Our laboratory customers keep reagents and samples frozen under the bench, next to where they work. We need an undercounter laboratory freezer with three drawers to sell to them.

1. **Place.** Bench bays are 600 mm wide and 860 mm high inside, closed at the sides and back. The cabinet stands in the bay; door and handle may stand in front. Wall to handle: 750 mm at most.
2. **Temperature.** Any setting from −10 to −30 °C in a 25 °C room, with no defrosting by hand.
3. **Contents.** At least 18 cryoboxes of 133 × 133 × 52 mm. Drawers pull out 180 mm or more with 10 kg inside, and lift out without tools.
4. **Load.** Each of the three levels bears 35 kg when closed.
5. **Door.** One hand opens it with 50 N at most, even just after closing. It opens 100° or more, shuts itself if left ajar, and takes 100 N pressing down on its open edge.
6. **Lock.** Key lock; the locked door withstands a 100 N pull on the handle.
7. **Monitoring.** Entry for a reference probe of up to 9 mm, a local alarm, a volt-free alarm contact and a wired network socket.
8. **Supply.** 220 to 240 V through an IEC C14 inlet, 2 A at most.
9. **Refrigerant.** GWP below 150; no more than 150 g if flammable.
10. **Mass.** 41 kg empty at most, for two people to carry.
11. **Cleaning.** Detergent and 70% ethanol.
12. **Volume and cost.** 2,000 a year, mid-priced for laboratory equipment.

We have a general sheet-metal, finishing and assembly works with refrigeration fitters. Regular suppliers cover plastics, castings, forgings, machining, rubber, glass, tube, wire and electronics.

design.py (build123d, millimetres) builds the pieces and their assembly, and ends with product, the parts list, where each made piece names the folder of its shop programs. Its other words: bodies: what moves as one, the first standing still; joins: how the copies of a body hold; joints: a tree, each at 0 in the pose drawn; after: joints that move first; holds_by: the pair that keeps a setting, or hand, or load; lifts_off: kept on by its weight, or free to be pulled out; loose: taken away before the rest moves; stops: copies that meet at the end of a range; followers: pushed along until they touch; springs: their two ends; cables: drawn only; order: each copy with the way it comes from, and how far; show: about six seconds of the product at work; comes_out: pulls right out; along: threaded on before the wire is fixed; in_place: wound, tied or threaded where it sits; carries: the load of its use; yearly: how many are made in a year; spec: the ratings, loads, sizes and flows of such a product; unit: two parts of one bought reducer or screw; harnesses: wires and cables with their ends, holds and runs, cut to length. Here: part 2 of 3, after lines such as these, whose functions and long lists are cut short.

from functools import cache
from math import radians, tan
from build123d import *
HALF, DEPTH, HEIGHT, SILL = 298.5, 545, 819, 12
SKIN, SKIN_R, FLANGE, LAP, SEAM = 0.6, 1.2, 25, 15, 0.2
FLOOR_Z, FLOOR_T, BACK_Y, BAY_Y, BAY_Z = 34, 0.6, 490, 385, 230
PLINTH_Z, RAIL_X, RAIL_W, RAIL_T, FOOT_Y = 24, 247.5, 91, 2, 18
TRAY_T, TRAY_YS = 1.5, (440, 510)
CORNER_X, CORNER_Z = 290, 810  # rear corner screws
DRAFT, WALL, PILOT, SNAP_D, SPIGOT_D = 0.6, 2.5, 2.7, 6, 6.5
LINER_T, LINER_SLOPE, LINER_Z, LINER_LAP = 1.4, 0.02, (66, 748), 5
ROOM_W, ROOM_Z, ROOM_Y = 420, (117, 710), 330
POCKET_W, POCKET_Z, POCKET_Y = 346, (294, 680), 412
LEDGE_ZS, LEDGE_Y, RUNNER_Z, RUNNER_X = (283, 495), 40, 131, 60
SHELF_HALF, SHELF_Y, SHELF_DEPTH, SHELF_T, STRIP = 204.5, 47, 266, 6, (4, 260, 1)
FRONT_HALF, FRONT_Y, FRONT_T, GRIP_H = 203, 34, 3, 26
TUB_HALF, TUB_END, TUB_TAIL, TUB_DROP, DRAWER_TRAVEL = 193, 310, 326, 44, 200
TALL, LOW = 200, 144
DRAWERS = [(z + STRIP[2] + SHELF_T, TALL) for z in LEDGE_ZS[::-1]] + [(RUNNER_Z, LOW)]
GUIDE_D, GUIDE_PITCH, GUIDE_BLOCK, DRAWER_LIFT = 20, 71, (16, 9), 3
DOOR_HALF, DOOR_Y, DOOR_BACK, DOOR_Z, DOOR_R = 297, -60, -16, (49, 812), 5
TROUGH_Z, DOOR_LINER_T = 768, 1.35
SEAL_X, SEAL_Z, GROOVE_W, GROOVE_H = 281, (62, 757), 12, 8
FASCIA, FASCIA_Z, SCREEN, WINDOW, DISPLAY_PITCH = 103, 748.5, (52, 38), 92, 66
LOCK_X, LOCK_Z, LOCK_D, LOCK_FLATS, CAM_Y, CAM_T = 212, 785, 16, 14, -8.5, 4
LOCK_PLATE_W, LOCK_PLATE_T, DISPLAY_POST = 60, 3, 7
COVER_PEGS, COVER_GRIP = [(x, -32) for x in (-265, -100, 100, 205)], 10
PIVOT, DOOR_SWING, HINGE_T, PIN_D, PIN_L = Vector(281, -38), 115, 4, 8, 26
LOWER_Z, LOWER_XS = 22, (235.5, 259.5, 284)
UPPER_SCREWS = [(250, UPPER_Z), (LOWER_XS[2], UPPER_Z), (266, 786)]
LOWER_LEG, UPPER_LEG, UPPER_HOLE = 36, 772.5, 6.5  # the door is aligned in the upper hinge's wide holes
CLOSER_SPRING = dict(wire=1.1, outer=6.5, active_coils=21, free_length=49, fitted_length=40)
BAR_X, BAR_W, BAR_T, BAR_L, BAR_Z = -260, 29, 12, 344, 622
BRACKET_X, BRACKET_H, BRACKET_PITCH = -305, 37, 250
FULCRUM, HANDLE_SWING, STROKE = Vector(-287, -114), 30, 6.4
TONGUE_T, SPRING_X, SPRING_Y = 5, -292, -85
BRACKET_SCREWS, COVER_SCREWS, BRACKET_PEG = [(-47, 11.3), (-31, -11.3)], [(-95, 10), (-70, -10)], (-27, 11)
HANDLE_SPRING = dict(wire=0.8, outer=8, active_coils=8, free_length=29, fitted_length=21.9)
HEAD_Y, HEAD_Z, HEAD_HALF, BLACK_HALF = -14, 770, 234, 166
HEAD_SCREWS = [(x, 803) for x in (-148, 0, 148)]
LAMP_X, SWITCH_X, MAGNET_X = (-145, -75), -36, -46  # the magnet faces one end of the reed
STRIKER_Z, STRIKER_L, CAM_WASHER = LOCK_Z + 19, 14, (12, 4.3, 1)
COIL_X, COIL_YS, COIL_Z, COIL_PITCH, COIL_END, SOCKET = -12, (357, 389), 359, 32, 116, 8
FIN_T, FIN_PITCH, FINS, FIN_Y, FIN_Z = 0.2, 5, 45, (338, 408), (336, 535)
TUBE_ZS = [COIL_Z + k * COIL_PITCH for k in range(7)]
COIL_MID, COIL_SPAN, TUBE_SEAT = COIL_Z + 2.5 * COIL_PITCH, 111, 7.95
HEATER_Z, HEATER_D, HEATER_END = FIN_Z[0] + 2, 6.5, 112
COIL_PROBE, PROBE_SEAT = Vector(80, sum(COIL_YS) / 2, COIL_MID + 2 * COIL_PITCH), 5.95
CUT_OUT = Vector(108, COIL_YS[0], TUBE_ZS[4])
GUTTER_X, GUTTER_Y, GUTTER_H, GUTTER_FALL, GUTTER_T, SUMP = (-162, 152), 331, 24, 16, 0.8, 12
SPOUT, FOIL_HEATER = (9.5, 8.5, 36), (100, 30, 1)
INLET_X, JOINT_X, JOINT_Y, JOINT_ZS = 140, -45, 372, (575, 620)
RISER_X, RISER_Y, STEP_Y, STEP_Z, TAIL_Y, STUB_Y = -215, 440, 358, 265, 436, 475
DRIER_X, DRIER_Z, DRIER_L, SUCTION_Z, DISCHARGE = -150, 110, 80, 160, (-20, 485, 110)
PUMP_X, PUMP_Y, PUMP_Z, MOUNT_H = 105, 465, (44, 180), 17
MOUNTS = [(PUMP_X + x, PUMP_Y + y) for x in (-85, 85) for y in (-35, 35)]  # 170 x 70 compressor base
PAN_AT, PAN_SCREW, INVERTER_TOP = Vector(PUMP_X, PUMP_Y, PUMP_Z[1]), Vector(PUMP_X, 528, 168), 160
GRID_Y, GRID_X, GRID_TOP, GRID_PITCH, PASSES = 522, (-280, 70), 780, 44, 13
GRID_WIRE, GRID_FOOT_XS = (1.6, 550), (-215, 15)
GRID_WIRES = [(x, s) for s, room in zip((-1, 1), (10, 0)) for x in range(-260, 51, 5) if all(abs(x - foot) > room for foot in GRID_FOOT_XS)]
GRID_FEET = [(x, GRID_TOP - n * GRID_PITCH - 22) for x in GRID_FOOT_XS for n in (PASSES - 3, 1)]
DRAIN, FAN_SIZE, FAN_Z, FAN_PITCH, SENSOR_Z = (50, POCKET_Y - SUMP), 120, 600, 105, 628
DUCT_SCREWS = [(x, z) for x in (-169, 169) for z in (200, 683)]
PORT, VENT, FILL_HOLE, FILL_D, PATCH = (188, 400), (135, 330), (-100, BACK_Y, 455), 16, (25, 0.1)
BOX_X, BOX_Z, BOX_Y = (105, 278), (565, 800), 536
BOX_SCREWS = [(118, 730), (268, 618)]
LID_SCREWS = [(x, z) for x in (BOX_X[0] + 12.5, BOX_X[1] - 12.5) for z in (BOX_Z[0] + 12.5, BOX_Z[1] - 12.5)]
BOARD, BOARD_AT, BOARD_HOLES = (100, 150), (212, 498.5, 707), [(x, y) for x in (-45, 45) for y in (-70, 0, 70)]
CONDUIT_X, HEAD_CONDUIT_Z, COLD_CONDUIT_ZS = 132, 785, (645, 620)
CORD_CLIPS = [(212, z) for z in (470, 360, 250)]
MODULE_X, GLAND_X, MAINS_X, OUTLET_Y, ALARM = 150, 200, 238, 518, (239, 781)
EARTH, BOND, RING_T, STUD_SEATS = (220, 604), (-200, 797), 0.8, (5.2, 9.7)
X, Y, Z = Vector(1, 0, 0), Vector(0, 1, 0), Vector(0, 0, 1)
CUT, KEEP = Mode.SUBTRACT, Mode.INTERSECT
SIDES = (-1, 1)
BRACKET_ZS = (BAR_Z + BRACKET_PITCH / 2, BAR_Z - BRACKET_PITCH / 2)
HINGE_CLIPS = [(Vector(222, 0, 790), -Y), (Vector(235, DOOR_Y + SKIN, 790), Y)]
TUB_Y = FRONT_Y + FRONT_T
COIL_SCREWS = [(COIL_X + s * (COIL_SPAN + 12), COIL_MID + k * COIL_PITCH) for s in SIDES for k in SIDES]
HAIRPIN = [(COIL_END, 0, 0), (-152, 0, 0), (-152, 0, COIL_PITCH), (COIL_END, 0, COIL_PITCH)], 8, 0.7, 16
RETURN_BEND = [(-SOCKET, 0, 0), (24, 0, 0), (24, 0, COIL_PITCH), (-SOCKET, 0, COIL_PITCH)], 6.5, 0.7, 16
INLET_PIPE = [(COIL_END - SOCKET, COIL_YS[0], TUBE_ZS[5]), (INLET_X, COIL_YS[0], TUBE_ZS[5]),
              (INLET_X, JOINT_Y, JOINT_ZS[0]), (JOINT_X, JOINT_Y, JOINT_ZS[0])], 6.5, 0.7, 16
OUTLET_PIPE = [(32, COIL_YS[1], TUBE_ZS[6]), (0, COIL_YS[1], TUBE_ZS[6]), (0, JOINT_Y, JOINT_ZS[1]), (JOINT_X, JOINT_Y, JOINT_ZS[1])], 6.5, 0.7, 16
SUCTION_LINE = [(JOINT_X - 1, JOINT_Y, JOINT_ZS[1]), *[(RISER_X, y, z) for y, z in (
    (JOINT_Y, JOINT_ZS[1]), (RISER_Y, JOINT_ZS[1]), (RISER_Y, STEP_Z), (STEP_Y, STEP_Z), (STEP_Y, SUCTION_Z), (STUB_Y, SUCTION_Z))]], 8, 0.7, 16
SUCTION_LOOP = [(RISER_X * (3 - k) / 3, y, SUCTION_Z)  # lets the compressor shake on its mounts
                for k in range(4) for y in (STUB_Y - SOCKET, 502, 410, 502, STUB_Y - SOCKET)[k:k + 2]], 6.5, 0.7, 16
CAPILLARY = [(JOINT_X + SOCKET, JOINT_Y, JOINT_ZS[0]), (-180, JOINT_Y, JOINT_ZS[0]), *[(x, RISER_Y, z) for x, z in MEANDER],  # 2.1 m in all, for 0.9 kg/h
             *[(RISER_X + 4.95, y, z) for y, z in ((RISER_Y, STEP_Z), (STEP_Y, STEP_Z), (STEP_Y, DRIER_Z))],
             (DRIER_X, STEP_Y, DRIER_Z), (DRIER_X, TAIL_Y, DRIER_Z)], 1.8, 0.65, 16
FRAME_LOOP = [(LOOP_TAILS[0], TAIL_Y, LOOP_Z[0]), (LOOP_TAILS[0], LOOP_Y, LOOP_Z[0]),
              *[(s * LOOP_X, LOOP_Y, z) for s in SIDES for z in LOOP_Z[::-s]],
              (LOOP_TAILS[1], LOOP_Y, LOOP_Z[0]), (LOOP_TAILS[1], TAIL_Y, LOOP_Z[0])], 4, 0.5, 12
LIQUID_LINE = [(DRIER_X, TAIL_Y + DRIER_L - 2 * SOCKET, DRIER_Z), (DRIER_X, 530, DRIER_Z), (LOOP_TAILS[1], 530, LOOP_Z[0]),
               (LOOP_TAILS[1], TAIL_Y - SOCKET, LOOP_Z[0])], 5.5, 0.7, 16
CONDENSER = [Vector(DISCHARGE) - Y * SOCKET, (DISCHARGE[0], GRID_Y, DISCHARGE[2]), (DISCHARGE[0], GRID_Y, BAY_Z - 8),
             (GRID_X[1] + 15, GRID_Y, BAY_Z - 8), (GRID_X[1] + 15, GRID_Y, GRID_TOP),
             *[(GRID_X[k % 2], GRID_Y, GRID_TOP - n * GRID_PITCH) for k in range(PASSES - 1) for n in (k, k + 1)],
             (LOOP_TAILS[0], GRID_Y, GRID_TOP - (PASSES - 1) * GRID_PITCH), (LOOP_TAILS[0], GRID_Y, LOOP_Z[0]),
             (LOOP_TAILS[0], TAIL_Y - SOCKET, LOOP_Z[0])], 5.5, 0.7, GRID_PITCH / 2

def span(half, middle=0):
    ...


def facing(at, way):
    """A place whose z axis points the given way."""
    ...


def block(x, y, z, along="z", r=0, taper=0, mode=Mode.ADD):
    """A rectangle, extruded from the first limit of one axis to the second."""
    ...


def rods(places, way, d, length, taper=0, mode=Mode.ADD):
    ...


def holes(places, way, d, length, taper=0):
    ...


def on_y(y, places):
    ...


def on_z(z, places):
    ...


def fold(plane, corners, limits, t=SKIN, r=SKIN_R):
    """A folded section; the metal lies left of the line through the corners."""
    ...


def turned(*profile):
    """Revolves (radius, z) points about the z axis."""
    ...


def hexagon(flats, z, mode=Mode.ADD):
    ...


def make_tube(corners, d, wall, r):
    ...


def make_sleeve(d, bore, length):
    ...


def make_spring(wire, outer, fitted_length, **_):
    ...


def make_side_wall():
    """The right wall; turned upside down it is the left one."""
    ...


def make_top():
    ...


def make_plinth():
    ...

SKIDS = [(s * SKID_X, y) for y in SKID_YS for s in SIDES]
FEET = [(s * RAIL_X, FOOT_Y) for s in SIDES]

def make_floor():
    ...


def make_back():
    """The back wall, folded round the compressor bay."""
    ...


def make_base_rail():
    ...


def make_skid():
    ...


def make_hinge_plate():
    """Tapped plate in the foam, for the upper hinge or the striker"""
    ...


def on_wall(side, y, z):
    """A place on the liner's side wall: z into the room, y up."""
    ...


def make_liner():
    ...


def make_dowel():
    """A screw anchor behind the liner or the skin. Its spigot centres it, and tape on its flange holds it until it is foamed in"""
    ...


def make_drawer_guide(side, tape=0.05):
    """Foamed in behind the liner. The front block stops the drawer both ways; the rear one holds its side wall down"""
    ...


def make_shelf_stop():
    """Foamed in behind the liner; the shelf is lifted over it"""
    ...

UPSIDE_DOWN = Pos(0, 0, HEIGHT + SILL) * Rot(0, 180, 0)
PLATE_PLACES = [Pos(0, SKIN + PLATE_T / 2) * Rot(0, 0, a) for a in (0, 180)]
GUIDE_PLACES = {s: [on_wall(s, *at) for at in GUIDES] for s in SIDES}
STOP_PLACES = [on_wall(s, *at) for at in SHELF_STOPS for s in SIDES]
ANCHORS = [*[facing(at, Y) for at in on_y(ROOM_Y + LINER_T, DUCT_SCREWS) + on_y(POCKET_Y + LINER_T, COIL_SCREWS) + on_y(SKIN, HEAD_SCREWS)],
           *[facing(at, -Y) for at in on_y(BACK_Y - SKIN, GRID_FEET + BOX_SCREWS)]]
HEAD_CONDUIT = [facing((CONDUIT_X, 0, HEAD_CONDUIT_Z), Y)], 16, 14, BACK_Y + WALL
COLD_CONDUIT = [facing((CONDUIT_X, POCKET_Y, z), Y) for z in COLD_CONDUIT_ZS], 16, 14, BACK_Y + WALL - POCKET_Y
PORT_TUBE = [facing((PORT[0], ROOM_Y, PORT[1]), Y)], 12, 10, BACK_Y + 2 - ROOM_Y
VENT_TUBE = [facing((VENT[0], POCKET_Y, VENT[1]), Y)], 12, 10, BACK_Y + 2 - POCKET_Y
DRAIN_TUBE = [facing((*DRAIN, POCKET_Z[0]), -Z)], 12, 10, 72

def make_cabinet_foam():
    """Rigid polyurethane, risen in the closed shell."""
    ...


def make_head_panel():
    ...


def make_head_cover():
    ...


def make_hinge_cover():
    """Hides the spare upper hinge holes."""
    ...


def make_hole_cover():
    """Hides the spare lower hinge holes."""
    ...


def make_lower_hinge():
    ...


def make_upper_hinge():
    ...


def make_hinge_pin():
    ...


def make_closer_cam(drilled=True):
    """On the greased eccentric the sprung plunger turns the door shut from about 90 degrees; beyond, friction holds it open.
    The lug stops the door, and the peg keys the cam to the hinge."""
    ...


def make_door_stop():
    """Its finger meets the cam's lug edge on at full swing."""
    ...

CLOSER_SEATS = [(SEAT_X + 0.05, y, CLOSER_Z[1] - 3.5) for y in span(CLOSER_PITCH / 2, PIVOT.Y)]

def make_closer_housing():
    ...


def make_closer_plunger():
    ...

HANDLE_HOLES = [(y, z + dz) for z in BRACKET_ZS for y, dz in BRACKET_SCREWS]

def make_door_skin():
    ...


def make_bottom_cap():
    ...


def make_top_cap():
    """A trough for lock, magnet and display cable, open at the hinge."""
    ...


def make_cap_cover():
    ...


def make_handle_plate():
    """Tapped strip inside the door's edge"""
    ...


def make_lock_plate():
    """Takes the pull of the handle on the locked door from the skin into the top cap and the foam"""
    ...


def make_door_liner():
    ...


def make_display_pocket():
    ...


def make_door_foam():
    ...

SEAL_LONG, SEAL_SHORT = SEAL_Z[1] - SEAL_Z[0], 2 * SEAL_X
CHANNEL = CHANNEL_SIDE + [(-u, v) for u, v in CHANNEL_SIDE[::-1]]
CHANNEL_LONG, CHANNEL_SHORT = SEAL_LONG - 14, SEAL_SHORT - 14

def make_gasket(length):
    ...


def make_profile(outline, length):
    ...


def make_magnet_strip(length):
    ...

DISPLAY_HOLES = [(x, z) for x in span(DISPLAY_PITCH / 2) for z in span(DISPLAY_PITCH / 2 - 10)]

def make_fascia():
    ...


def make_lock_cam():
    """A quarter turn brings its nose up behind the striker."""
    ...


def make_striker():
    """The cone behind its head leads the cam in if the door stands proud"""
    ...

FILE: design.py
# ---------------------------------------------------------------- handle
HANDLE_Y, LID_X, BED_X = FULCRUM.Y - BAR_T, BRACKET_X + 1.5, -DOOR_HALF - 2
HEEL, HEEL_R, HUB_HALF = Vector(-11, -6.5), 2.5, 15.45
HEEL_Y = FULCRUM.Y + HEEL.Y + HEEL_R


def make_handle_bracket(drilled=True):
    z, inner = span(BRACKET_H / 2), FULCRUM.X + BAR_T
    with BuildPart() as bracket:
        block((-DOOR_HALF, inner), (HANDLE_Y, DOOR_Y - SEAM), z, "x", 0, DRAFT)
        block((-DOOR_HALF, BRACKET_X), (HANDLE_Y, DOOR_BACK), z, "x", 0, DRAFT)
        for end, r in ((0, 7.5), (-1, BAR_T)):
            fillet(bracket.edges().filter_by(Axis.Z).group_by(Axis.X)[end].sort_by(Axis.Y)[0], r)
        block((BRACKET_X, LID_X), (HEEL_Y - 0.3, 0), z, mode=CUT)
        block((BRACKET_X, inner - WALL), (HEEL_Y - 0.3, -63), span(15.7), "x", 0, DRAFT, CUT)
        block((BRACKET_X, BED_X), (-70, DOOR_BACK - WALL), span(15.7), "x", 0, DRAFT, CUT)
        block((inner, LID_X), (HEEL_Y - 2 * HEEL_R - 0.3, -100), span(16.1), "x", 0, DRAFT, CUT)  # lever window
        block((inner, FULCRUM.X - 8.5), (HANDLE_Y - 1, HEEL_Y), span(16.1), "x", 0, DRAFT, CUT)
        for s in SIDES:  # lever stops
            block((LID_X, -DOOR_HALF), (HEEL_Y + STROKE - 0.05, -106), (s * 12, s * 17), "x", 0, DRAFT)
        block((BED_X, LID_X), (-62, DOOR_BACK - 1), span(6.9), "x", 0, DRAFT)
        rods([(BED_X, *BRACKET_PEG)], -X, 10, BED_X - LID_X, DRAFT)
        block((LID_X, BED_X), (-70, 0), span(5.25), "x", 0, DRAFT, CUT)  # pusher guide
        holes([(LID_X, *BRACKET_PEG)], X, 3.4, 4.5, 2)
        holes([(inner - WALL, *at) for at in COVER_SCREWS], X, 4.2, WALL, 3)
        holes([(BED_X, *at) for at in BRACKET_SCREWS], X, 4.7, 2, 3)
        if drilled:
            holes(on_z(z[0], [FULCRUM]), Z, 5, BRACKET_H)
    return bracket.part


def make_bracket_cover():
    wall = FULCRUM.X + BAR_T - WALL
    with BuildPart() as cover:
        block((LID_X, BRACKET_X), (HEEL_Y, DOOR_BACK), span(BRACKET_H / 2), "x", 0.5, DRAFT)
        rods([(LID_X, *BRACKET_PEG)], X, 3, 4, 2)
        rods([(LID_X, *at) for at in COVER_SCREWS], X, 7.6, wall - LID_X, DRAFT)
        holes([(wall, *at) for at in COVER_SCREWS], -X, PILOT + 0.1, wall - LID_X - 1, DRAFT)
    return cover.part


def make_handle_lever():
    """Turns about its origin; the heel drives the pusher, 1 : 3.5."""
    reach = BAR_X - FULCRUM.X
    with BuildPart() as lever:
        with BuildSketch():
            with BuildLine():
                nose = CenterArc((0, 0), BAR_T, -90, -41)
                heel = ThreePointArc(HEEL - Y * HEEL_R, HEEL - X * HEEL_R, HEEL + Y * HEEL_R)
                Line(nose @ 1, heel @ 0)
                Polyline(heel @ 1, (-5.5, -4.5), (-5.5, 3), (-3, TONGUE_T), (reach - 2, TONGUE_T), (reach - 2, -BAR_T), nose @ 0)
            make_face()
        extrude(amount=HUB_HALF)
        block((BAR_T + 0.3, reach), (-BAR_T, TONGUE_T), (0, BRACKET_H / 2))
        block((reach, reach + BAR_W - 4), (0, TONGUE_T), (0, BRACKET_H / 2))
        draft([f for f in lever.faces() if abs(f.normal_at().Z) < 0.1], Plane.XY, DRAFT)
        holes([(0, 0, HUB_HALF)], -Z, 5.5, HUB_HALF, DRAFT)
        mirror(about=Plane.XY)
        for x, y in (((6, 13.5), (-9, 2)), ((16, reach - 3), (-9, 2)), ((-4.5, 3.5), (-8.8, -5))):
            block(x, y, (-BRACKET_H / 2, 12.5), r=1, taper=DRAFT, mode=CUT)
        holes([(reach + BAR_W / 2, 0, 0)], Y, 4.5, TONGUE_T)
    return lever.part


def make_pusher():
    """Presses on the cabinet's front edge and peels the gasket off."""
    back = LID_X + 0.2
    with BuildPart() as pusher:
        for x, y in ((BED_X - 0.2, (HEEL_Y, -1)), (-296, (HEEL_Y, HEEL_Y + 4)), (-291, (-5, -1)), (SPRING_X + 5, (SPRING_Y - 3.5, SPRING_Y))):
            block((back, x), y, (0, 5), taper=DRAFT)
        mirror(about=Plane.XY)
        rods([(SPRING_X, SPRING_Y - 1, 0)], Y, 5.5, 13)
    return pusher.part


def make_handle_bar():
    with BuildPart() as bar:
        block(span(BAR_W / 2), span(BAR_T / 2), span(BAR_L / 2), r=1.5)
        holes([(0, BAR_T / 2, z) for z in span(BRACKET_PITCH / 2)], -Y, 4, 8.2)
        holes([(0, BAR_T / 2, z) for z in span(BRACKET_PITCH / 2)], -Y, 3.3, 9.5)
    return bar.part


# ---------------------------------------------------------------- inside
SHELF = [(s * (SHELF_HALF - LINER_SLOPE * y), y) for s in SIDES for y in (0, SHELF_DEPTH)[::s]]


def make_shelf():
    with BuildPart() as shelf:
        with BuildSketch() as outline:
            Polygon(*SHELF, align=None)
            fillet(outline.vertices(), 3)
        extrude(amount=SHELF_T)
    return shelf.part


def make_drawer_tub(height):
    """Open at the front. Pulled out, it stands on the skids under its side walls, whose tails bear under the guides.
    The lugs meet the guides' stops, and pass over them when it is lifted."""
    rim, lug, edge = height - TUB_DROP, TUB_Y + GUIDE_BLOCK[0] + DRAWER_TRAVEL - 0.1, TUB_HALF + 8
    with BuildPart() as tub:
        block(span(edge), (0, TUB_TAIL), (rim, rim - 3), r=1.5, taper=1)
        block(span(TUB_HALF - 5), (TUB_END, ROOM_Y), (rim, rim - 3), mode=CUT)
        block(span(edge - 0.5), (lug, lug + 3), (rim - 3, rim - 6 - DRAWER_LIFT), taper=DRAFT)
        for s in SIDES:
            block((s * (TUB_HALF - 3), s * TUB_HALF), (TUB_END - 15, TUB_TAIL), (rim, rim - 22), taper=1)
        for inset, mode in ((0, Mode.ADD), (WALL, CUT)):
            with BuildPart(mode=mode) as skin:
                block(span(TUB_HALF - inset), (inset, TUB_END - inset), (rim, 1 + inset), r=12 - inset, taper=1)
                fillet(skin.faces().sort_by(Axis.Z)[0].edges(), 5 - inset)
        block(span(HALF), (-1, TUB_Y), (0, height), mode=CUT)
        for k in range(-2, 3):
            block(span(1.5, k * RUNNER_X), (TUB_Y, TUB_END - 12), (0, 1))
        for s in SIDES:
            block(span(1.5, s * (TUB_HALF - 5.5)), (TUB_Y, TUB_END - 12), (0, 3))
    return tub.part


def make_drawer_front(height):
    """A clear plate with a finger recess behind the grip rail."""
    with BuildPart() as front:
        block(span(FRONT_HALF), (FRONT_Y, TUB_Y), (1, height), "y", 3)
        for grow, start, mode in ((WALL, TUB_Y, Mode.ADD), (0, FRONT_Y, CUT)):
            with BuildPart(mode=mode):
                ConvexPolyhedron([(s * (half + grow), y, z) for s in SIDES for half, y, low, high in ((178, start, 72, 8), (160, FRONT_Y + 26 + grow, 30, 9))
                                  for z in (height - low - grow, height - high + grow)], align=Align.NONE)
    return front.part


GRIP = [(-3, -GRIP_H), (0, -GRIP_H), (0, 0), (3, 0), (3, 1.5), (-2, 1.5), (-3, 0.5)]
FAN_HOLES = [(x, z) for x in span(FAN_PITCH / 2) for z in span(FAN_PITCH / 2, FAN_Z)]  # 120 mm fan pattern


def make_air_duct():
    """The fan blows over the upper drawers. The air sinks behind the door, returns round and under the low drawer, and rises through the coil"""
    face, bulge, low = ROOM_Y - WALL, SHELF_Y + SHELF_DEPTH + 0.5, 137
    left, right = span(COIL_SPAN + 2, COIL_X)
    with BuildPart() as duct:
        block(span(178), (ROOM_Y, face), (low, 691), "y", 6, 2)
        block(span(160), (face, bulge), (100, FIN_Z[0] + 6), "y", 10, 5)
        block(span(197), (face, bulge), span(1.2, LEDGE_ZS[0] + 4), "y", 0, DRAFT)  # shuts the gap behind the lower shelf
        block(span(158), (ROOM_Y, bulge + WALL), (100, FIN_Z[0] + 4), "y", 8, 5, CUT)
        block(span(HALF), (bulge, ROOM_Y), (0, low + 0.5), "y", 0, DRAFT, CUT)
        with BuildSketch(Plane.XZ.offset(-ROOM_Y)):
            with Locations((0, 175)), GridLocations(12, 0, 21, 1):
                SlotOverall(40, 6, rotation=90)
            for k in range(-5, 6):
                with Locations((0, FAN_Z + 10 * k)):
                    SlotOverall(2 * (58 ** 2 - (10 * k) ** 2) ** 0.5, 7)
            with Locations((178, SENSOR_Z)):
                SlotOverall(56, 8)
            with Locations(FAN_HOLES):
                Circle(3)
            with Locations(DUCT_SCREWS):
                Circle(2)
        extrude(amount=20, mode=CUT)
        for x, z in (((-163, left), COIL_MID - COIL_PITCH), ((right, 156), COIL_MID)):
            block(x, (ROOM_Y, POCKET_Y - 6), span(1.4, z), "y", 0, DRAFT)  # baffles beside the coil
        for x, z in (((left, right + 1), span(1, COIL_MID)), (span(1, left), (COIL_MID - COIL_PITCH, COIL_MID + 1))):
            block(x, (ROOM_Y, FIN_Y[0] - 0.5), z, "y", 0, DRAFT)  # and in front of it
    return duct.part


# ---------------------------------------------------------------- cooling
COIL_SEATS = [((y, z), TUBE_SEAT) for y in COIL_YS for z in TUBE_ZS[:6]]
FIN_HOLES = [*COIL_SEATS, ((COIL_PROBE.Y, COIL_PROBE.Z), PROBE_SEAT), *[((y, HEATER_Z), HEATER_D) for y in COIL_YS]]  # the heater clips in from below


def make_fin_pack():
    """Stacked along z; the flanges close the front and the back."""
    with BuildPart() as pack:
        with Locations([(FIN_Y[0], FIN_Z[0], k * FIN_PITCH) for k in range(FINS)]):
            Box(FIN_Y[1] - FIN_Y[0], FIN_Z[1] - FIN_Z[0], FIN_T, align=Align.MIN)
        for edge in (FIN_Y[0], FIN_Y[1] - FIN_T):
            block((edge, edge + FIN_T), FIN_Z, (0, (FINS - 1) * FIN_PITCH))
        with BuildSketch():
            for at, d in FIN_HOLES:
                with Locations(at):
                    Circle(d / 2)
        extrude(amount=FINS * FIN_PITCH, mode=CUT)
    return pack.part


def make_coil_bracket():
    with BuildPart() as bracket:
        fold(Plane.XY, [(20, POCKET_Y), (0, POCKET_Y), (0, FIN_Y[0])], span(88), 1, 1)
        for (y, z), d in [*COIL_SEATS, ((COIL_PROBE.Y, COIL_PROBE.Z), 6.5)]:
            holes([(0, y, z - COIL_MID)], X, d, 1)
        holes([(12, POCKET_Y, z) for z in span(COIL_PITCH)], -Y, 4, 1)
    return bracket.part


def make_grid_bracket():
    lip = GRID_Y - CONDENSER[1] / 2 - 1
    with BuildPart() as bracket:
        fold(Plane.YZ, [(lip, 31), (lip, 12), (BACK_Y, 12), (BACK_Y, -8)], span(10), 1, 1)
        holes([(0, BACK_Y, 0)], Y, 4, 1)
    return bracket.part


def trough(inset, height=GUTTER_H):
    """The gutter's room: upright walls, and a floor that falls to the sump from the front and both ends."""
    floor = POCKET_Z[0]
    with BuildPart() as room:
        ConvexPolyhedron([(x, y, floor + z) for x in GUTTER_X for y in (GUTTER_Y, POCKET_Y) for z in (GUTTER_FALL, 2 * GUTTER_H)]
                         + [(x, y, floor) for x in span(SUMP, DRAIN[0]) for y in span(SUMP, DRAIN[1])], align=Align.NONE)
        offset(amount=-5, kind=Kind.INTERSECTION)
        offset(amount=5 - inset)
        split(bisect_by=Plane.XY.offset(floor + height), keep=Keep.BOTTOM)
    return room.part


def make_gutter():
    """Reaches under the whole coil; a foil heater warms it and its spout during a defrost"""
    with BuildPart() as gutter:
        add(trough(0))
        add(trough(GUTTER_T), mode=CUT)
        holes(on_z(POCKET_Z[0], [DRAIN]), Z, SPOUT[0] + 0.1, 2)
    return gutter.part


GUTTER_SLOPE = Vector(0, DRAIN[1] - SUMP - GUTTER_Y, -GUTTER_FALL).normalized()
FOIL_AT = Vector(32, GUTTER_Y, POCKET_Z[0] + GUTTER_FALL) + GUTTER_SLOPE * 23
TRAY_SCREWS = [(s * RAIL_X, y) for s in SIDES for y in TRAY_YS]


def make_tray():
    with BuildPart() as tray:
        fold(Plane.YZ, [(392, FLOOR_Z + 14), (392, FLOOR_Z), (540, FLOOR_Z), (540, FLOOR_Z + 14)], span(275), TRAY_T, TRAY_T)
        holes(on_z(FLOOR_Z, MOUNTS), Z, 8.7, TRAY_T)
        holes(on_z(FLOOR_Z, TRAY_SCREWS), Z, 4, TRAY_T)
        for x in ((-195, -105), (-95, 0), (45, 165)):
            block(x, (BACK_Y + 2, 532), (FLOOR_Z, FLOOR_Z + TRAY_T), r=5, mode=CUT)  # inlets of the flue
    return tray.part


def make_water_pan():
    """Slides onto the warm compressor from behind; one screw holds its lug."""
    lug = PAN_SCREW - PAN_AT
    with BuildPart() as pan:
        block(span(85), (-72, 68), (24, 0), r=14, taper=3)
        block(span(83), (-70, 66), (24, 2), r=12, taper=3, mode=CUT)
        block(span(20), (lug.Y - 0.1, lug.Y + WALL + 0.1), (0, lug.Z - 8), taper=DRAFT)
        holes([lug - Y], Y, 5.5, 5)
    return pan.part


def make_port_plug():
    with BuildPart() as plug:
        turned((0, -12), (4.4, -12), (5.5, -9), (5.5, 0), (9, 0), (9, 3), (6, 3), (5.5, 12), (3, 12), (2.5, -9), (0, -9))
    return plug.part


# ---------------------------------------------------------------- electrics
OUTLETS = {MODULE_X: 48, MAINS_X: 28}  # widths of the slide-in notches; IEC 60320 C14 inlet
NOTCH_Y, INLET_PINS = BOX_Y - 30, {"N": (-7, 2), "PE": (0, -2), "L": (7, 2)}


def make_control_box():
    floor = BACK_Y + WALL
    posts = [(BOARD_AT[0] + x, BOARD_AT[2] + z) for x, z in BOARD_HOLES]
    with BuildPart() as box:
        block(BOX_X, (BOX_Y, BACK_Y), BOX_Z, "y", 5, DRAFT)
        offset(amount=-WALL, openings=box.faces().sort_by(Axis.Y)[-1])
        rods(on_y(floor, LID_SCREWS), Y, 8, BOX_Y - floor, DRAFT)
        holes(on_y(BOX_Y, LID_SCREWS), -Y, PILOT, 10)
        holes(on_y(BACK_Y, LID_SCREWS), Y, 4.5, 33, DRAFT)
        rods(on_y(floor, posts), Y, 6.5, BOARD_AT[1] - floor, 1)
        holes(on_y(BOARD_AT[1], posts), -Y, 2.3, 7)
        holes(on_y(BACK_Y, BOX_SCREWS), Y, 4, WALL)
        holes(on_y(BACK_Y, [EARTH, *[(CONDUIT_X, z) for z in (HEAD_CONDUIT_Z, *COLD_CONDUIT_ZS)]]), Y, 16.5, WALL)
        for x, width in OUTLETS.items():
            block(span(width / 2 + 0.45, x), (BOX_Y, NOTCH_Y), span(4, BOX_Z[0]), "y", 0, DRAFT, CUT)
        holes([(GLAND_X, OUTLET_Y, BOX_Z[0])], Z, 12.2, 3)
    return box.part


def make_box_lid():
    with BuildPart() as lid:
        block(BOX_X, (BOX_Y, BOX_Y + WALL), BOX_Z, "y", 5, DRAFT)
        holes(on_y(BOX_Y, LID_SCREWS), Y, 4, WALL)
        well = BOX_Y + WALL, BOARD_AT[1] + 2  # round the alarm terminal, which is wired without opening the box
        block(span(11.5, ALARM[0]), well, span(15, ALARM[1]), "y", 3, DRAFT)
        block(span(9.5, ALARM[0]), well[::-1], span(13, ALARM[1]), "y", 1, DRAFT, CUT)
        block(span(11, ALARM[0]), (BOX_Y, BOX_Y + WALL), span(2, ALARM[1] + 6))  # bridge for the cable's tie
        with BuildSketch(Plane.XZ.offset(-BOX_Y)):
            with Locations((140, 715)), GridLocations(6, 80, 6, 2):
                SlotOverall(30, 2.5, rotation=90)
        extrude(amount=-WALL, mode=CUT)
    return lid.part


def make_main_board():
    with BuildPart() as board:
        block(span(BOARD[0] / 2), span(BOARD[1] / 2), (0, 1.6))
        holes(on_z(0, BOARD_HOLES), Z, 3.2, 1.6)
    return board.part


# ---------------------------------------------------------------- bought parts
def make_compressor():
    low, top = PUMP_Z
    with BuildPart() as pump:
        block(span(80, PUMP_X), span(65, PUMP_Y), PUMP_Z, r=64)
        fillet(pump.edges().group_by(Axis.Z)[0] + pump.edges().group_by(Axis.Z)[-1], 35)
        for y in span(35, PUMP_Y):
            block(span(98, PUMP_X), span(13, y), (47.5, 50.5), r=10)
        holes(on_z(low, MOUNTS), Z, 16, 8)
        block((PUMP_X + 70, PUMP_X + 130), span(20, PUMP_Y), (62, INVERTER_TOP), r=3)  # inverter and terminal cover
        rods([(PUMP_X - 40, PUMP_Y + 30, 135)], -X, 6, 70)  # charging stub, pinched and brazed shut
        rods([PAN_SCREW], -Y, 12, 20)
        holes([PAN_SCREW], -Y, 5, 12)
        add(make_tube([(45, 450, SUCTION_Z), (0, 450, SUCTION_Z), (0, STUB_Y, SUCTION_Z)], 8, 0.7, 14))
        add(make_tube([(40, 455, DISCHARGE[2]), (DISCHARGE[0], 455, DISCHARGE[2]), DISCHARGE], 7, 0.7, 14))
    return pump.part


def make_mount():
    with BuildPart() as mount:
        turned((5.5, 0), (12, 0), (12, 12), (8, 12), (8, MOUNT_H), (5.5, MOUNT_H))
    return mount.part


def make_vessel(d, length, first, last):
    """A spun copper shell with a socket at each end: drier or accumulator."""
    inner = [(first / 2, 0), (first / 2, SOCKET), (d / 2 - 0.7, 18), (d / 2 - 0.7, length - 18), (last / 2, length - SOCKET), (last / 2, length)]
    with BuildPart() as vessel:
        turned(*[(r + 0.7, z) for r, z in inner], *inner[::-1])
    return vessel.part


def make_coupling(first, second):
    """A press-ring coupling, closed on two tubes."""
    a, b = first / 2, second / 2
    with BuildPart() as coupling:
        turned((a, -SOCKET), (a + 2, -SOCKET), (a + 2, 2), (b + 2, 2), (b + 2, 10), (b, 10), (b, 0.5), (a, 0.5))
    return coupling.part


def make_heater():
    return make_tube([(x, y, HEATER_Z) for y, s in zip(COIL_YS, SIDES) for x in (-148, HEATER_END)[::s]], HEATER_D, 0, 16)


def make_cut_out():
    """Its spring clip grips a tube along x."""
    with BuildPart() as cut_out:
        block(span(6), (-20, -4), span(12), "x", 3)
        block(span(5), (-4, 2), span(4.5))
        holes([(-6, 0, 0)], X, 8, 12)
    return cut_out.part


def make_fan_frame():
    half = FAN_SIZE / 2
    with BuildPart() as frame:
        block(span(half), (ROOM_Y, ROOM_Y + 25), span(half, FAN_Z), "y", 4)
        holes([(0, ROOM_Y, FAN_Z)], Y, FAN_SIZE - 4, 25)
        holes(on_y(ROOM_Y, FAN_HOLES), Y, 4.3, 25)
        rods([(0, ROOM_Y + 22, FAN_Z)], Y, 42, 3)
        rods([(0, ROOM_Y + 8, FAN_Z)], Y, 8, 14)
        for x, z in ((half - 1, 2), (2, half - 1)):
            block(span(x), (ROOM_Y + 22, ROOM_Y + 25), span(z, FAN_Z))
    return frame.part


def make_fan_rotor():
    with BuildPart() as rotor:
        with Locations((0, 0, 12)), PolarLocations(37, 7):
            Box(37, 24, 1.2, rotation=(40, 0, 0))
        rods([(0, 0, 3)], Z, 42, 18.8)
        holes([(0, 0, 7.8)], Z, 8.1, 14)
    return rotor.part


def make_display():
    with BuildPart() as display:
        block(span(SCREEN[0] / 2 - SEAM), (-2, 0), span(SCREEN[1] / 2 - SEAM))
        block(span(29), (0, DISPLAY_POST), span(22))
        block(span(38), (DISPLAY_POST, DISPLAY_POST + 1.6), span(36))
        block((20, 38), (DISPLAY_POST, DISPLAY_POST + 7), (27, 36))
        holes(on_y(DISPLAY_POST, DISPLAY_HOLES), Y, 3.2, 1.6)
    return display.part


def make_lock_body():
    length = DOOR_BACK - DOOR_Y
    with BuildPart() as body:
        rods([(0, 0, 0)], Y, LOCK_D, length)
        block(span(10), (0, length), span(LOCK_FLATS / 2), mode=KEEP)
        rods([(0, 0, 0)], -Y, 21, 2.5, 20)
        holes([(0, -2.5, 0)], Y, 11.1, length + 2.5)
    return body.part


def make_lock_plug():
    end = CAM_Y - DOOR_Y
    with BuildPart() as plug:
        rods([(0, -2.5, 0)], Y, 11, end + 2.5)
        block(span(3), (end, end + CAM_T - 0.1), span(3))
        block(span(1), (-2.5, 20), span(3.5), mode=CUT)
        holes([(0, end + CAM_T, 0)], -Y, 4, 10)
    return plug.part


def make_lock_blank():
    """Closes the spare lock hole."""
    with BuildPart() as blank:
        rods([(0, 0, 0)], Y, LOCK_D, 1)
        rods([(0, SKIN + 0.1, 0)], Y, LOCK_D + 1.2, 5, 12)
        block(span(10), (0, 6), span(LOCK_FLATS / 2), mode=KEEP)
        holes([(0, 0, 0)], Y, 12.6, 6)
        rods([(0, 0, 0)], -Y, 21, 1.5)
        chamfer(blank.faces().sort_by(Axis.Y)[0].edges(), 0.6)
    return blank.part


def make_drain_valve():
    with BuildPart() as valve:
        turned((0, -14), (7.5, -14), (7.5, 7), (5.7, 7), (5.7, 0), (0, 0))
        for s in SIDES:
            split(bisect_by=Plane((0, s, -14), z_dir=(0, -2 * s, 1.1)))
    return valve.part


def make_vent_valve():
    """Opens inward, and so ends the suction after the door is shut."""
    with BuildPart() as valve:
        turned((0, -20), (4.5, -20), (4.5, -7), (5.3, -5), (5.3, 0), (7.5, 0), (7.5, 2), (3.5, 2), (3.5, -9), (0, -16))
        for s in SIDES:
            split(bisect_by=Plane((0, s, -20), z_dir=(0, -2 * s, 0.8)))
    return valve.part


def make_shelf_strip():
    with BuildPart() as strip:
        Box(*STRIP, align=(Align.CENTER, Align.MIN, Align.MIN))
    return strip.part


def make_foot():
    with BuildPart() as foot:
        turned((0, 0), (10, 0), (11, 1), (11, 3), (6, 6), (4, 11), (4, 52), (0, 52))
    return foot.part


def make_unit(x, y, z):
    with BuildPart() as unit:
        block(x, y, z, "y", 1)
    return unit.part


def outlet_body(width, depth):
    """Its two flanges slide over the wall of the control box."""
    y = (NOTCH_Y, BOX_Y)
    block(span(width / 2), y, (0, depth))
    for z in ((-2, 0), (2.9, 4.5)):
        block(span(width / 2 + 2), y, z)


def make_mains_inlet():
    with BuildPart() as inlet:
        outlet_body(OUTLETS[MAINS_X], 22)
        block(span(12.2), span(8.2, OUTLET_Y), (-2, 15), r=2, mode=CUT)
        block(span(12.2), (OUTLET_Y + 9.5, BOX_Y - 1), (-3, -2), r=1)  # fuse drawer
        for x, y in INLET_PINS.values():
            block(span(1, x), span(2, OUTLET_Y + y), (2 if x else 0, 15))
            block(span(0.4, x), span(2.4, OUTLET_Y + y), (22, 30))
    return inlet.part


def make_network_module():
    with BuildPart() as module:
        outlet_body(OUTLETS[MODULE_X], 30)
        block(span(5.9, -11), span(4.2, OUTLET_Y), (-2, 13), mode=CUT)  # RJ45
        block(span(6.25, 11), span(2.6, OUTLET_Y), (-2, 8), mode=CUT)  # USB-A
    return module.part


def make_gland():
    with BuildPart() as gland:
        turned((0, -8), (6, -8), (6, 5.5), (8.4, 5.5), (8.4, 16), (6, 22), (0, 22))
        hexagon(15, (0, 3.5))
        holes([(0, 0, -8)], Z, 5.8, 30)
    return gland.part


def make_clip(bore, height):
    """Self-adhesive clip on z = 0, for a cable or probe along x."""
    with BuildPart() as clip:
        block(span(bore + 3), span(bore + 3), (0, 1))
        block(span(3), span(bore / 2 + 1), (1, height + bore / 2 + 1))
        holes([(-3, 0, height)], X, bore, 6)
    return clip.part


def make_probe():
    with BuildPart() as probe:
        turned((0, 0), (2, 0), (3, 1), (3, 30), (0, 30))
    return probe.part


def make_pin(d, length):
    with BuildPart() as pin:
        rods([(0, 0, 0)], Z, d, length)
    return pin.part


def make_weld_stud():
    with BuildPart() as stud:
        turned((0, 0), (5, 0), (5, 2), (2, 2), (2, 17), (0, 17))
    return stud.part


def make_button_screw(d, length):
    with BuildPart() as screw:
        turned((0, -length), (d / 2, -length), (d / 2, 0), (0.95 * d, 0), (0.86 * d, 0.22 * d), (0.4 * d, 0.55 * d), (0, 0.55 * d))
        hexagon(0.6 * d, (0.2 * d, d), CUT)
    return screw.part


def make_sunk_screw(d, length):
    with BuildPart() as screw:
        turned((0, -length), (d / 2, -length), (d / 2, -0.62 * d), (1.12 * d, 0), (0, 0))
        hexagon(0.6 * d, (-0.4 * d, 0), CUT)
    return screw.part


def make_tapping_screw(d, length):
    with BuildPart() as screw:
        turned((0, -length), (0.1 * d, -length), (d / 2, 0.8 * d - length), (d / 2, 0), (0.95 * d, 0), (0.95 * d, 0.48 * d), (0.62 * d, 0.83 * d), (0, 0.83 * d))
        hexagon(0.6 * d, (0.4 * d, d), CUT)
    return screw.part


def make_nut(d, flats, height, collar=0):
    with BuildPart() as nut:
        hexagon(flats, (0, height))
        if collar:
            rods([(0, 0, 0)], -Z, collar, 0.9)
        holes([(0, 0, -1)], Z, d, height + 1)
    return nut.part


def make_clinch_nut(d, shank, body, height):
    with BuildPart() as nut:
        turned((d / 2, -0.9), (shank / 2, -0.9), (shank / 2, 0), (body / 2, 0), (body / 2, height), (d / 2, height))
    return nut.part


if __name__ == "__main__":
    side_wall, base_rail, skid, hinge_plate, dowel = make_side_wall(), make_base_rail(), make_skid(), make_hinge_plate(), make_dowel()
    hairpin, return_bend, coil_bracket = make_tube(*HAIRPIN), make_tube(*RETURN_BEND), make_coil_bracket()
    bracket, bracket_cover, lever, pusher = make_handle_bracket(), make_bracket_cover(), make_handle_lever(), make_pusher()
    tub, front, grip_rail, shelf = make_drawer_tub(TALL), make_drawer_front(TALL), make_profile(GRIP, 2 * FRONT_HALF), make_shelf()
    grid_wire, grid_bracket, hinge_pin = make_pin(*GRID_WIRE), make_grid_bracket(), make_hinge_pin()
    left_guide, right_guide = [make_drawer_guide(s) for s in SIDES]
    nut_m4, toothed_washer = make_nut(4, 7, 3.2), make_sleeve(8, 4.3, 0.5)
    m5, m4, m4_long, m6 = [make_button_screw(*size) for size in ((5, 10), (4, 8), (4, 12), (6, 25))]
    sheet_screw, long_screw, board_screw, fan_screw = [make_tapping_screw(*size) for size in ((3.5, 9.5), (3.5, 13), (2.9, 8), (5.5, 13))]
    clinch_m5, clinch_m6, mount = make_clinch_nut(5, 6.4, 8.7, 2), make_clinch_nut(6, 8.7, 11, 4), make_mount()

    HERE, TRAY_TOP, WEB_Z = Location(), FLOOR_Z + TRAY_T, FLOOR_Z - RAIL_T
    BRACKETS = [Pos(0, 0, z) for z in BRACKET_ZS]
    LOCK, SCREEN_AT = Pos(-LOCK_X, DOOR_Y, LOCK_Z), Pos(0, DOOR_Y, FASCIA_Z)
    UPRIGHTS = [Plane((s * SEAL_X, DOOR_BACK, sum(SEAL_Z) / 2), x_dir=Z * s, z_dir=Y).location for s in SIDES]
    CROSSES = [Plane((0, DOOR_BACK, z), x_dir=X * -s, z_dir=Y).location for s, z in zip(SIDES, SEAL_Z)]
    STUDS = [facing(at, Y) for at in on_y(BACK_Y, [EARTH, BOND])]
    CORNERS = [facing((s * CORNER_X, DEPTH, CORNER_Z), -Y) for s in SIDES]
    WASHERS = [at * Pos(0, 0, z) for at, z in zip(STUDS + CORNERS * 2 + STUDS[:1], (
        STUD_SEATS[1] + 2 * RING_T, STUD_SEATS[0] + RING_T, 2 * SKIN, 2 * SKIN, -0.5, -0.5, STUD_SEATS[0] + RING_T))]
    NUTS = [at * Pos(0, 0, z) for at, z in zip(STUDS + WASHERS[:4] + WASHERS[6:], (2, 2, 0.5, 0.5, 0.5 + RING_T, 0.5, 0.5))]
    M4_SCREWS = [*[facing((BED_X, y, z), -X) for y, z in HANDLE_HOLES], facing((-LOCK_X, CAM_Y + CAM_T + CAM_WASHER[2], LOCK_Z), Y),
                 *[at * Rot(180, 0, 0) for at in WASHERS[4:6]]]
    SHEET_SCREWS = [*[facing(at, Z) for at in on_z(TRAY_TOP, TRAY_SCREWS)],
                    *[facing(at, Y) for at in on_y(BACK_Y + 1, GRID_FEET) + on_y(BOX_Y + WALL, LID_SCREWS)],
                    *[at * facing((FULCRUM.X + BAR_T, y, z), X) for at in BRACKETS for y, z in COVER_SCREWS],
                    *[facing((s * CORNER_X, DEPTH, HEIGHT + SILL - CORNER_Z), Y) for s in SIDES]]
    LONG_SCREWS = [*[Pos(at) for at in on_z(FLOOR_Z + FLOOR_T, SKIDS[:2]) + on_z(FLOOR_Z, SKIDS[2:])],
                   *[facing(at, -Y) for at in on_y(POCKET_Y - 1, COIL_SCREWS) + on_y(ROOM_Y - WALL, DUCT_SCREWS)],
                   *[facing(at, Y) for at in on_y(BACK_Y + WALL, BOX_SCREWS)], *[facing(at, -Y) for at in on_y(-WALL, HEAD_SCREWS)]]
    M5_SCREWS = [*[facing(at, -Y) for at in on_y(-HINGE_T, [(x, LOWER_Z) for x in LOWER_XS] + UPPER_SCREWS)], facing(PAN_SCREW + Y * WALL, Y)]
    BOARD_SCREWS = [*[facing(Vector(BOARD_AT) + at, Y) for at in on_y(1.6, BOARD_HOLES)],
                    *[SCREEN_AT * facing(at, Y) for at in on_y(DISPLAY_POST + 1.6, DISPLAY_HOLES)]]
    AIR_PROBE = on_wall(1, 240, SENSOR_Z)
    # The refrigerant runs down the coil's front row, crosses over and rises in the rear row
    HAIRPINS = [Pos(0, y, z) for y, s in zip(COIL_YS, SIDES) for z in TUBE_ZS[:6:2][::s]]
    BENDS = [*[Pos(COIL_END, COIL_YS[0], z) for z in TUBE_ZS[3::-2]], Pos(COIL_END, COIL_YS[0], COIL_Z) * Rot(-90, 0, 0),
             *[Pos(COIL_END, COIL_YS[1], z) for z in TUBE_ZS[1::2]]]

    assembly = Compound(children=[
        *[at * side_wall for at in (UPSIDE_DOWN, HERE)],  # Side wall
        HERE * make_top(),  # Top-1
        HERE * make_plinth(),  # Plinth-1
        HERE * make_floor(),  # Floor-1
        HERE * make_back(),  # Back-1
        *[Pos(s * RAIL_X, 0) * base_rail for s in SIDES],  # Base rail
        *[facing((s * x, SKIN + RAIL_T, LOWER_Z), Y) * clinch_m5 for s in SIDES for x in LOWER_XS],  # Hinge nut
        *[facing(at, -Z) * make_nut(8, 14, 6.5, 10.4) for at in on_z(WEB_Z, FEET)],  # Weld nut
        *[Pos(*at) * make_foot() for at in FEET],  # Foot
        *[Pos(*at) * skid for at in SKIDS],  # Skid
        *[at * hinge_plate for at in PLATE_PLACES],  # Hinge plate
        HERE * make_liner(),  # Liner-1
        *[at * dowel for at in ANCHORS],  # Dowel
        *[at * left_guide for at in GUIDE_PLACES[-1]],  # Left drawer guide
        *[at * right_guide for at in GUIDE_PLACES[1]],  # Right drawer guide
        *[at * make_shelf_stop() for at in STOP_PLACES],  # Shelf stop
        *[at * make_sleeve(*HEAD_CONDUIT[1:]) for at in HEAD_CONDUIT[0]],  # Head conduit
        *[at * make_sleeve(*COLD_CONDUIT[1:]) for at in COLD_CONDUIT[0]],  # Cold conduit
        *[at * make_sleeve(*PORT_TUBE[1:]) for at in PORT_TUBE[0]],  # Port tube
        *[at * make_sleeve(*VENT_TUBE[1:]) for at in VENT_TUBE[0]],  # Vent tube
        facing((VENT[0], BACK_Y + 2, VENT[1]), Y) * make_vent_valve(),  # Vent valve-1
        *[at * make_sleeve(*DRAIN_TUBE[1:]) for at in DRAIN_TUBE[0]],  # Drain tube
        Pos(*DRAIN, POCKET_Z[0] - DRAIN_TUBE[3]) * make_drain_valve(),  # Drain valve-1
        facing((PORT[0], BACK_Y + 2, PORT[1]), Y) * make_port_plug(),  # Port plug-1
        HERE * make_cabinet_foam(),  # Cabinet foam-1
        *[at * make_pin(*PATCH) for at in [facing(FILL_HOLE, Y)] + [facing(at, -Z) for at in on_z(TROUGH_Z, COVER_PEGS)]],  # Foil patch
        HERE * make_head_panel(),  # Head panel-1
        HERE * make_head_cover(),  # Head cover-1
        HERE * make_hinge_cover(),  # Hinge cover-1
        HERE * make_hole_cover(),  # Hole cover-1
        facing((-LOCK_X, 0, STRIKER_Z), -Y) * make_striker(),  # Striker-1
        facing((-LOCK_X, -STRIKER_L, STRIKER_Z), -Y) * make_sunk_screw(5, 20),  # Striker screw-1
        HERE * make_unit(LAMP_X, (-9, 0), (HEAD_Z, HEAD_Z + 12)),  # Lamp-1
        HERE * make_unit(span(14, SWITCH_X), (-6, 0), span(4, LOCK_Z + 5)),  # Door switch-1
        HERE * make_lower_hinge(),  # Lower hinge-1
        HERE * make_upper_hinge(),  # Upper hinge-1
        *[facing(PIVOT + Z * z, way) * hinge_pin for z, way in ((LOWER_LEG - HINGE_T, Z), (UPPER_LEG + HINGE_T, -Z))],  # Hinge pin
        Pos(PIVOT + Z * LOWER_LEG) * make_closer_cam(),  # Closer cam-1
        HERE * make_door_skin(),  # Door skin-1
        HERE * make_bottom_cap(),  # Bottom cap-1
        HERE * make_top_cap(),  # Top cap-1
        HERE * make_cap_cover(),  # Cap cover-1
        HERE * make_handle_plate(),  # Handle plate-1
        HERE * make_lock_plate(),  # Lock plate-1
        HERE * make_display_pocket(),  # Display pocket-1
        HERE * make_door_liner(),  # Door liner-1
        HERE * make_door_foam(),  # Door foam-1
        *[at * make_profile(CHANNEL, CHANNEL_LONG) for at in UPRIGHTS],  # Side channel
        *[at * make_profile(CHANNEL, CHANNEL_SHORT) for at in CROSSES],  # Cross channel

        *[at * make_gasket(SEAL_LONG) for at in UPRIGHTS],  # Side gasket
        *[at * make_gasket(SEAL_SHORT) for at in CROSSES],  # Cross gasket
        *[at * make_magnet_strip(SEAL_LONG) for at in UPRIGHTS],  # Side magnet
        *[at * make_magnet_strip(SEAL_SHORT) for at in CROSSES],  # Cross magnet
        facing((MAGNET_X, DOOR_BACK - 2.6, LOCK_Z + 5), -Y) * Rot(-DRAFT, 0, 0) * make_pin(10, 3),  # Switch magnet-1
        SCREEN_AT * make_fascia(),  # Fascia-1
        SCREEN_AT * make_display(),  # Display-1
        LOCK * make_lock_body(),  # Lock body-1
        LOCK * make_lock_plug(),  # Lock plug-1
        LOCK * facing((0, SKIN + LOCK_PLATE_T, 0), Y) * make_nut(LOCK_D, 19, 4),  # Lock nut-1
        Pos(-LOCK_X, CAM_Y, LOCK_Z) * make_lock_cam(),  # Lock cam-1
        facing((-LOCK_X, CAM_Y + CAM_T, LOCK_Z), Y) * make_sleeve(*CAM_WASHER),  # Cam washer-1
        Pos(LOCK_X, DOOR_Y, LOCK_Z) * make_lock_blank(),  # Lock blank-1
        HERE * make_door_stop(),  # Door stop-1
        HERE * make_closer_housing(),  # Closer housing-1
        HERE * make_closer_plunger(),  # Closer plunger-1
        *[facing(at, X) * make_spring(**CLOSER_SPRING) for at in CLOSER_SEATS],  # Closer spring
        *[at * bracket for at in BRACKETS],  # Handle bracket
        *[at * bracket_cover for at in BRACKETS],  # Bracket cover
        *[at * Pos(FULCRUM) * lever for at in BRACKETS],  # Handle lever
        *[at * Pos(FULCRUM - Z * 18) * make_pin(5, 36) for at in BRACKETS],  # Lever pin
        *[at * pusher for at in BRACKETS],  # Pusher
        *[at * facing((SPRING_X, SPRING_Y, 0), Y) * make_spring(**HANDLE_SPRING) for at in BRACKETS],  # Handle spring
        Pos(BAR_X + BAR_W / 2, FULCRUM.Y - BAR_T / 2, BAR_Z) * make_handle_bar(),  # Handle bar-1
        *[Pos(0, SHELF_Y, z + STRIP[2]) * shelf for z in LEDGE_ZS],  # Shelf
        *[Plane((s * (SHELF_HALF - 2.5), SHELF_Y + 1, z), x_dir=(1, s * LINER_SLOPE, 0)).location * make_shelf_strip() for z in LEDGE_ZS for s in SIDES],  # Shelf strip
        *[Pos(0, 0, z) * tub for z, _ in DRAWERS[:2]],  # Drawer tub
        *[Pos(0, 0, z) * front for z, _ in DRAWERS[:2]],  # Drawer front
        Pos(0, 0, RUNNER_Z) * make_drawer_tub(LOW),  # Low drawer tub-1
        Pos(0, 0, RUNNER_Z) * make_drawer_front(LOW),  # Low drawer front-1
        *[Pos(0, FRONT_Y, z + h) * grip_rail for z, h in DRAWERS],  # Grip rail
        HERE * make_air_duct(),  # Air duct-1
        HERE * make_fan_frame(),  # Fan-1
        facing((0, ROOM_Y, FAN_Z), Y) * make_fan_rotor(),  # Fan rotor-1
        facing((COIL_X - (FINS - 1) * FIN_PITCH / 2, 0, 0), X) * make_fin_pack(),  # Fin pack-1
        *[Pos(COIL_X + s * COIL_SPAN, 0, COIL_MID) * Rot(0, 90 - 90 * s, 0) * coil_bracket for s in SIDES],  # Coil bracket
        *[at * hairpin for at in HAIRPINS],  # Hairpin
        *[at * return_bend for at in BENDS],  # Return bend
        HERE * make_tube(*INLET_PIPE),  # Inlet pipe-1
        HERE * make_tube(*OUTLET_PIPE),  # Outlet pipe-1
        facing((COIL_END, COIL_YS[1], TUBE_ZS[6]), -X) * make_vessel(20, 92, 6.6, 6.6),  # Accumulator-1
        facing((JOINT_X, JOINT_Y, JOINT_ZS[0]), -X) * make_coupling(INLET_PIPE[1], CAPILLARY[1]),  # Reducer-1
        facing((JOINT_X, JOINT_Y, JOINT_ZS[1]), -X) * make_coupling(OUTLET_PIPE[1], SUCTION_LINE[1]),  # Coupling-1
        HERE * make_heater(),  # Defrost heater-1
        Pos(CUT_OUT) * make_cut_out(),  # Thermal cut-out-1
        HERE * make_gutter(),  # Gutter-1
        facing((*DRAIN, POCKET_Z[0] + GUTTER_T), -Z) * make_sleeve(*SPOUT),  # Spout-1
        facing(FOIL_AT, GUTTER_SLOPE.cross(X)) * Pos(0, 0, FOIL_HEATER[2] / 2) * Box(*FOIL_HEATER),  # Gutter heater-1
        *[at * make_clip(6, 5) for at in [AIR_PROBE] + [Plane((x, BACK_Y, z), x_dir=Z, z_dir=Y).location for x, z in CORD_CLIPS]],  # Clip
        *[facing(at, way) * make_clip(3.4, 7) for at, way in HINGE_CLIPS],  # Small clip
        *[at * make_probe() for at in (AIR_PROBE * facing((15, 0, 5), -X), facing(COIL_PROBE, X))],  # Probe
        HERE * make_tube(*SUCTION_LINE),  # Suction line-1
        HERE * make_tube(*SUCTION_LOOP),  # Suction loop-1
        HERE * make_tube(*CAPILLARY),  # Capillary-1
        HERE * make_tube(*FRAME_LOOP),  # Frame loop-1
        HERE * make_tube(*LIQUID_LINE),  # Liquid line-1
        facing((DRIER_X, TAIL_Y - SOCKET, DRIER_Z), Y) * make_vessel(16, DRIER_L, 1.9, 5.6),  # Drier-1
        HERE * make_tube(*CONDENSER),  # Condenser tube-1
        *[Pos(x, GRID_Y + s * (CONDENSER[1] + GRID_WIRE[0]) / 2, GRID_TOP + 10 - GRID_WIRE[1]) * grid_wire for x, s in GRID_WIRES],  # Condenser wire
        *[Pos(x, 0, z) * grid_bracket for x, z in GRID_FEET],  # Condenser bracket
        HERE * make_tray(),  # Compressor tray-1
        *[facing(at, -Z) * clinch_m6 for at in on_z(FLOOR_Z, MOUNTS)],  # Tray nut
        *[Pos(at) * mount for at in on_z(TRAY_TOP, MOUNTS)],  # Rubber mount
        *[Pos(at) * make_sleeve(11, 6.4, MOUNT_H) for at in on_z(TRAY_TOP, MOUNTS)],  # Mount sleeve
        HERE * make_compressor(),  # Compressor-1
        *[Pos(at) * make_sleeve(22, 6.6, 2) for at in on_z(TRAY_TOP + MOUNT_H, MOUNTS)],  # Mount washer
        *[Pos(at) * m6 for at in on_z(TRAY_TOP + MOUNT_H + 2, MOUNTS)],  # Mount screw
        Pos(PAN_AT) * make_water_pan(),  # Water pan-1
        HERE * make_control_box(),  # Control box-1
        HERE * make_box_lid(),  # Box lid-1
        Plane(BOARD_AT, x_dir=-X, z_dir=Y).location * make_main_board(),  # Main board-1
        Pos(MAINS_X, 0, BOX_Z[0]) * make_mains_inlet(),  # Mains inlet-1
        Pos(MODULE_X, 0, BOX_Z[0]) * make_network_module(),  # Network module-1
        facing((GLAND_X, OUTLET_Y, BOX_Z[0] + 0.1), -Z) * make_gland(),  # Gland-1
        Pos(GLAND_X, OUTLET_Y, BOX_Z[0] + 2.78) * make_nut(12, 18, 6),  # Gland nut-1
        *[at * make_weld_stud() for at in STUDS],  # Earth stud
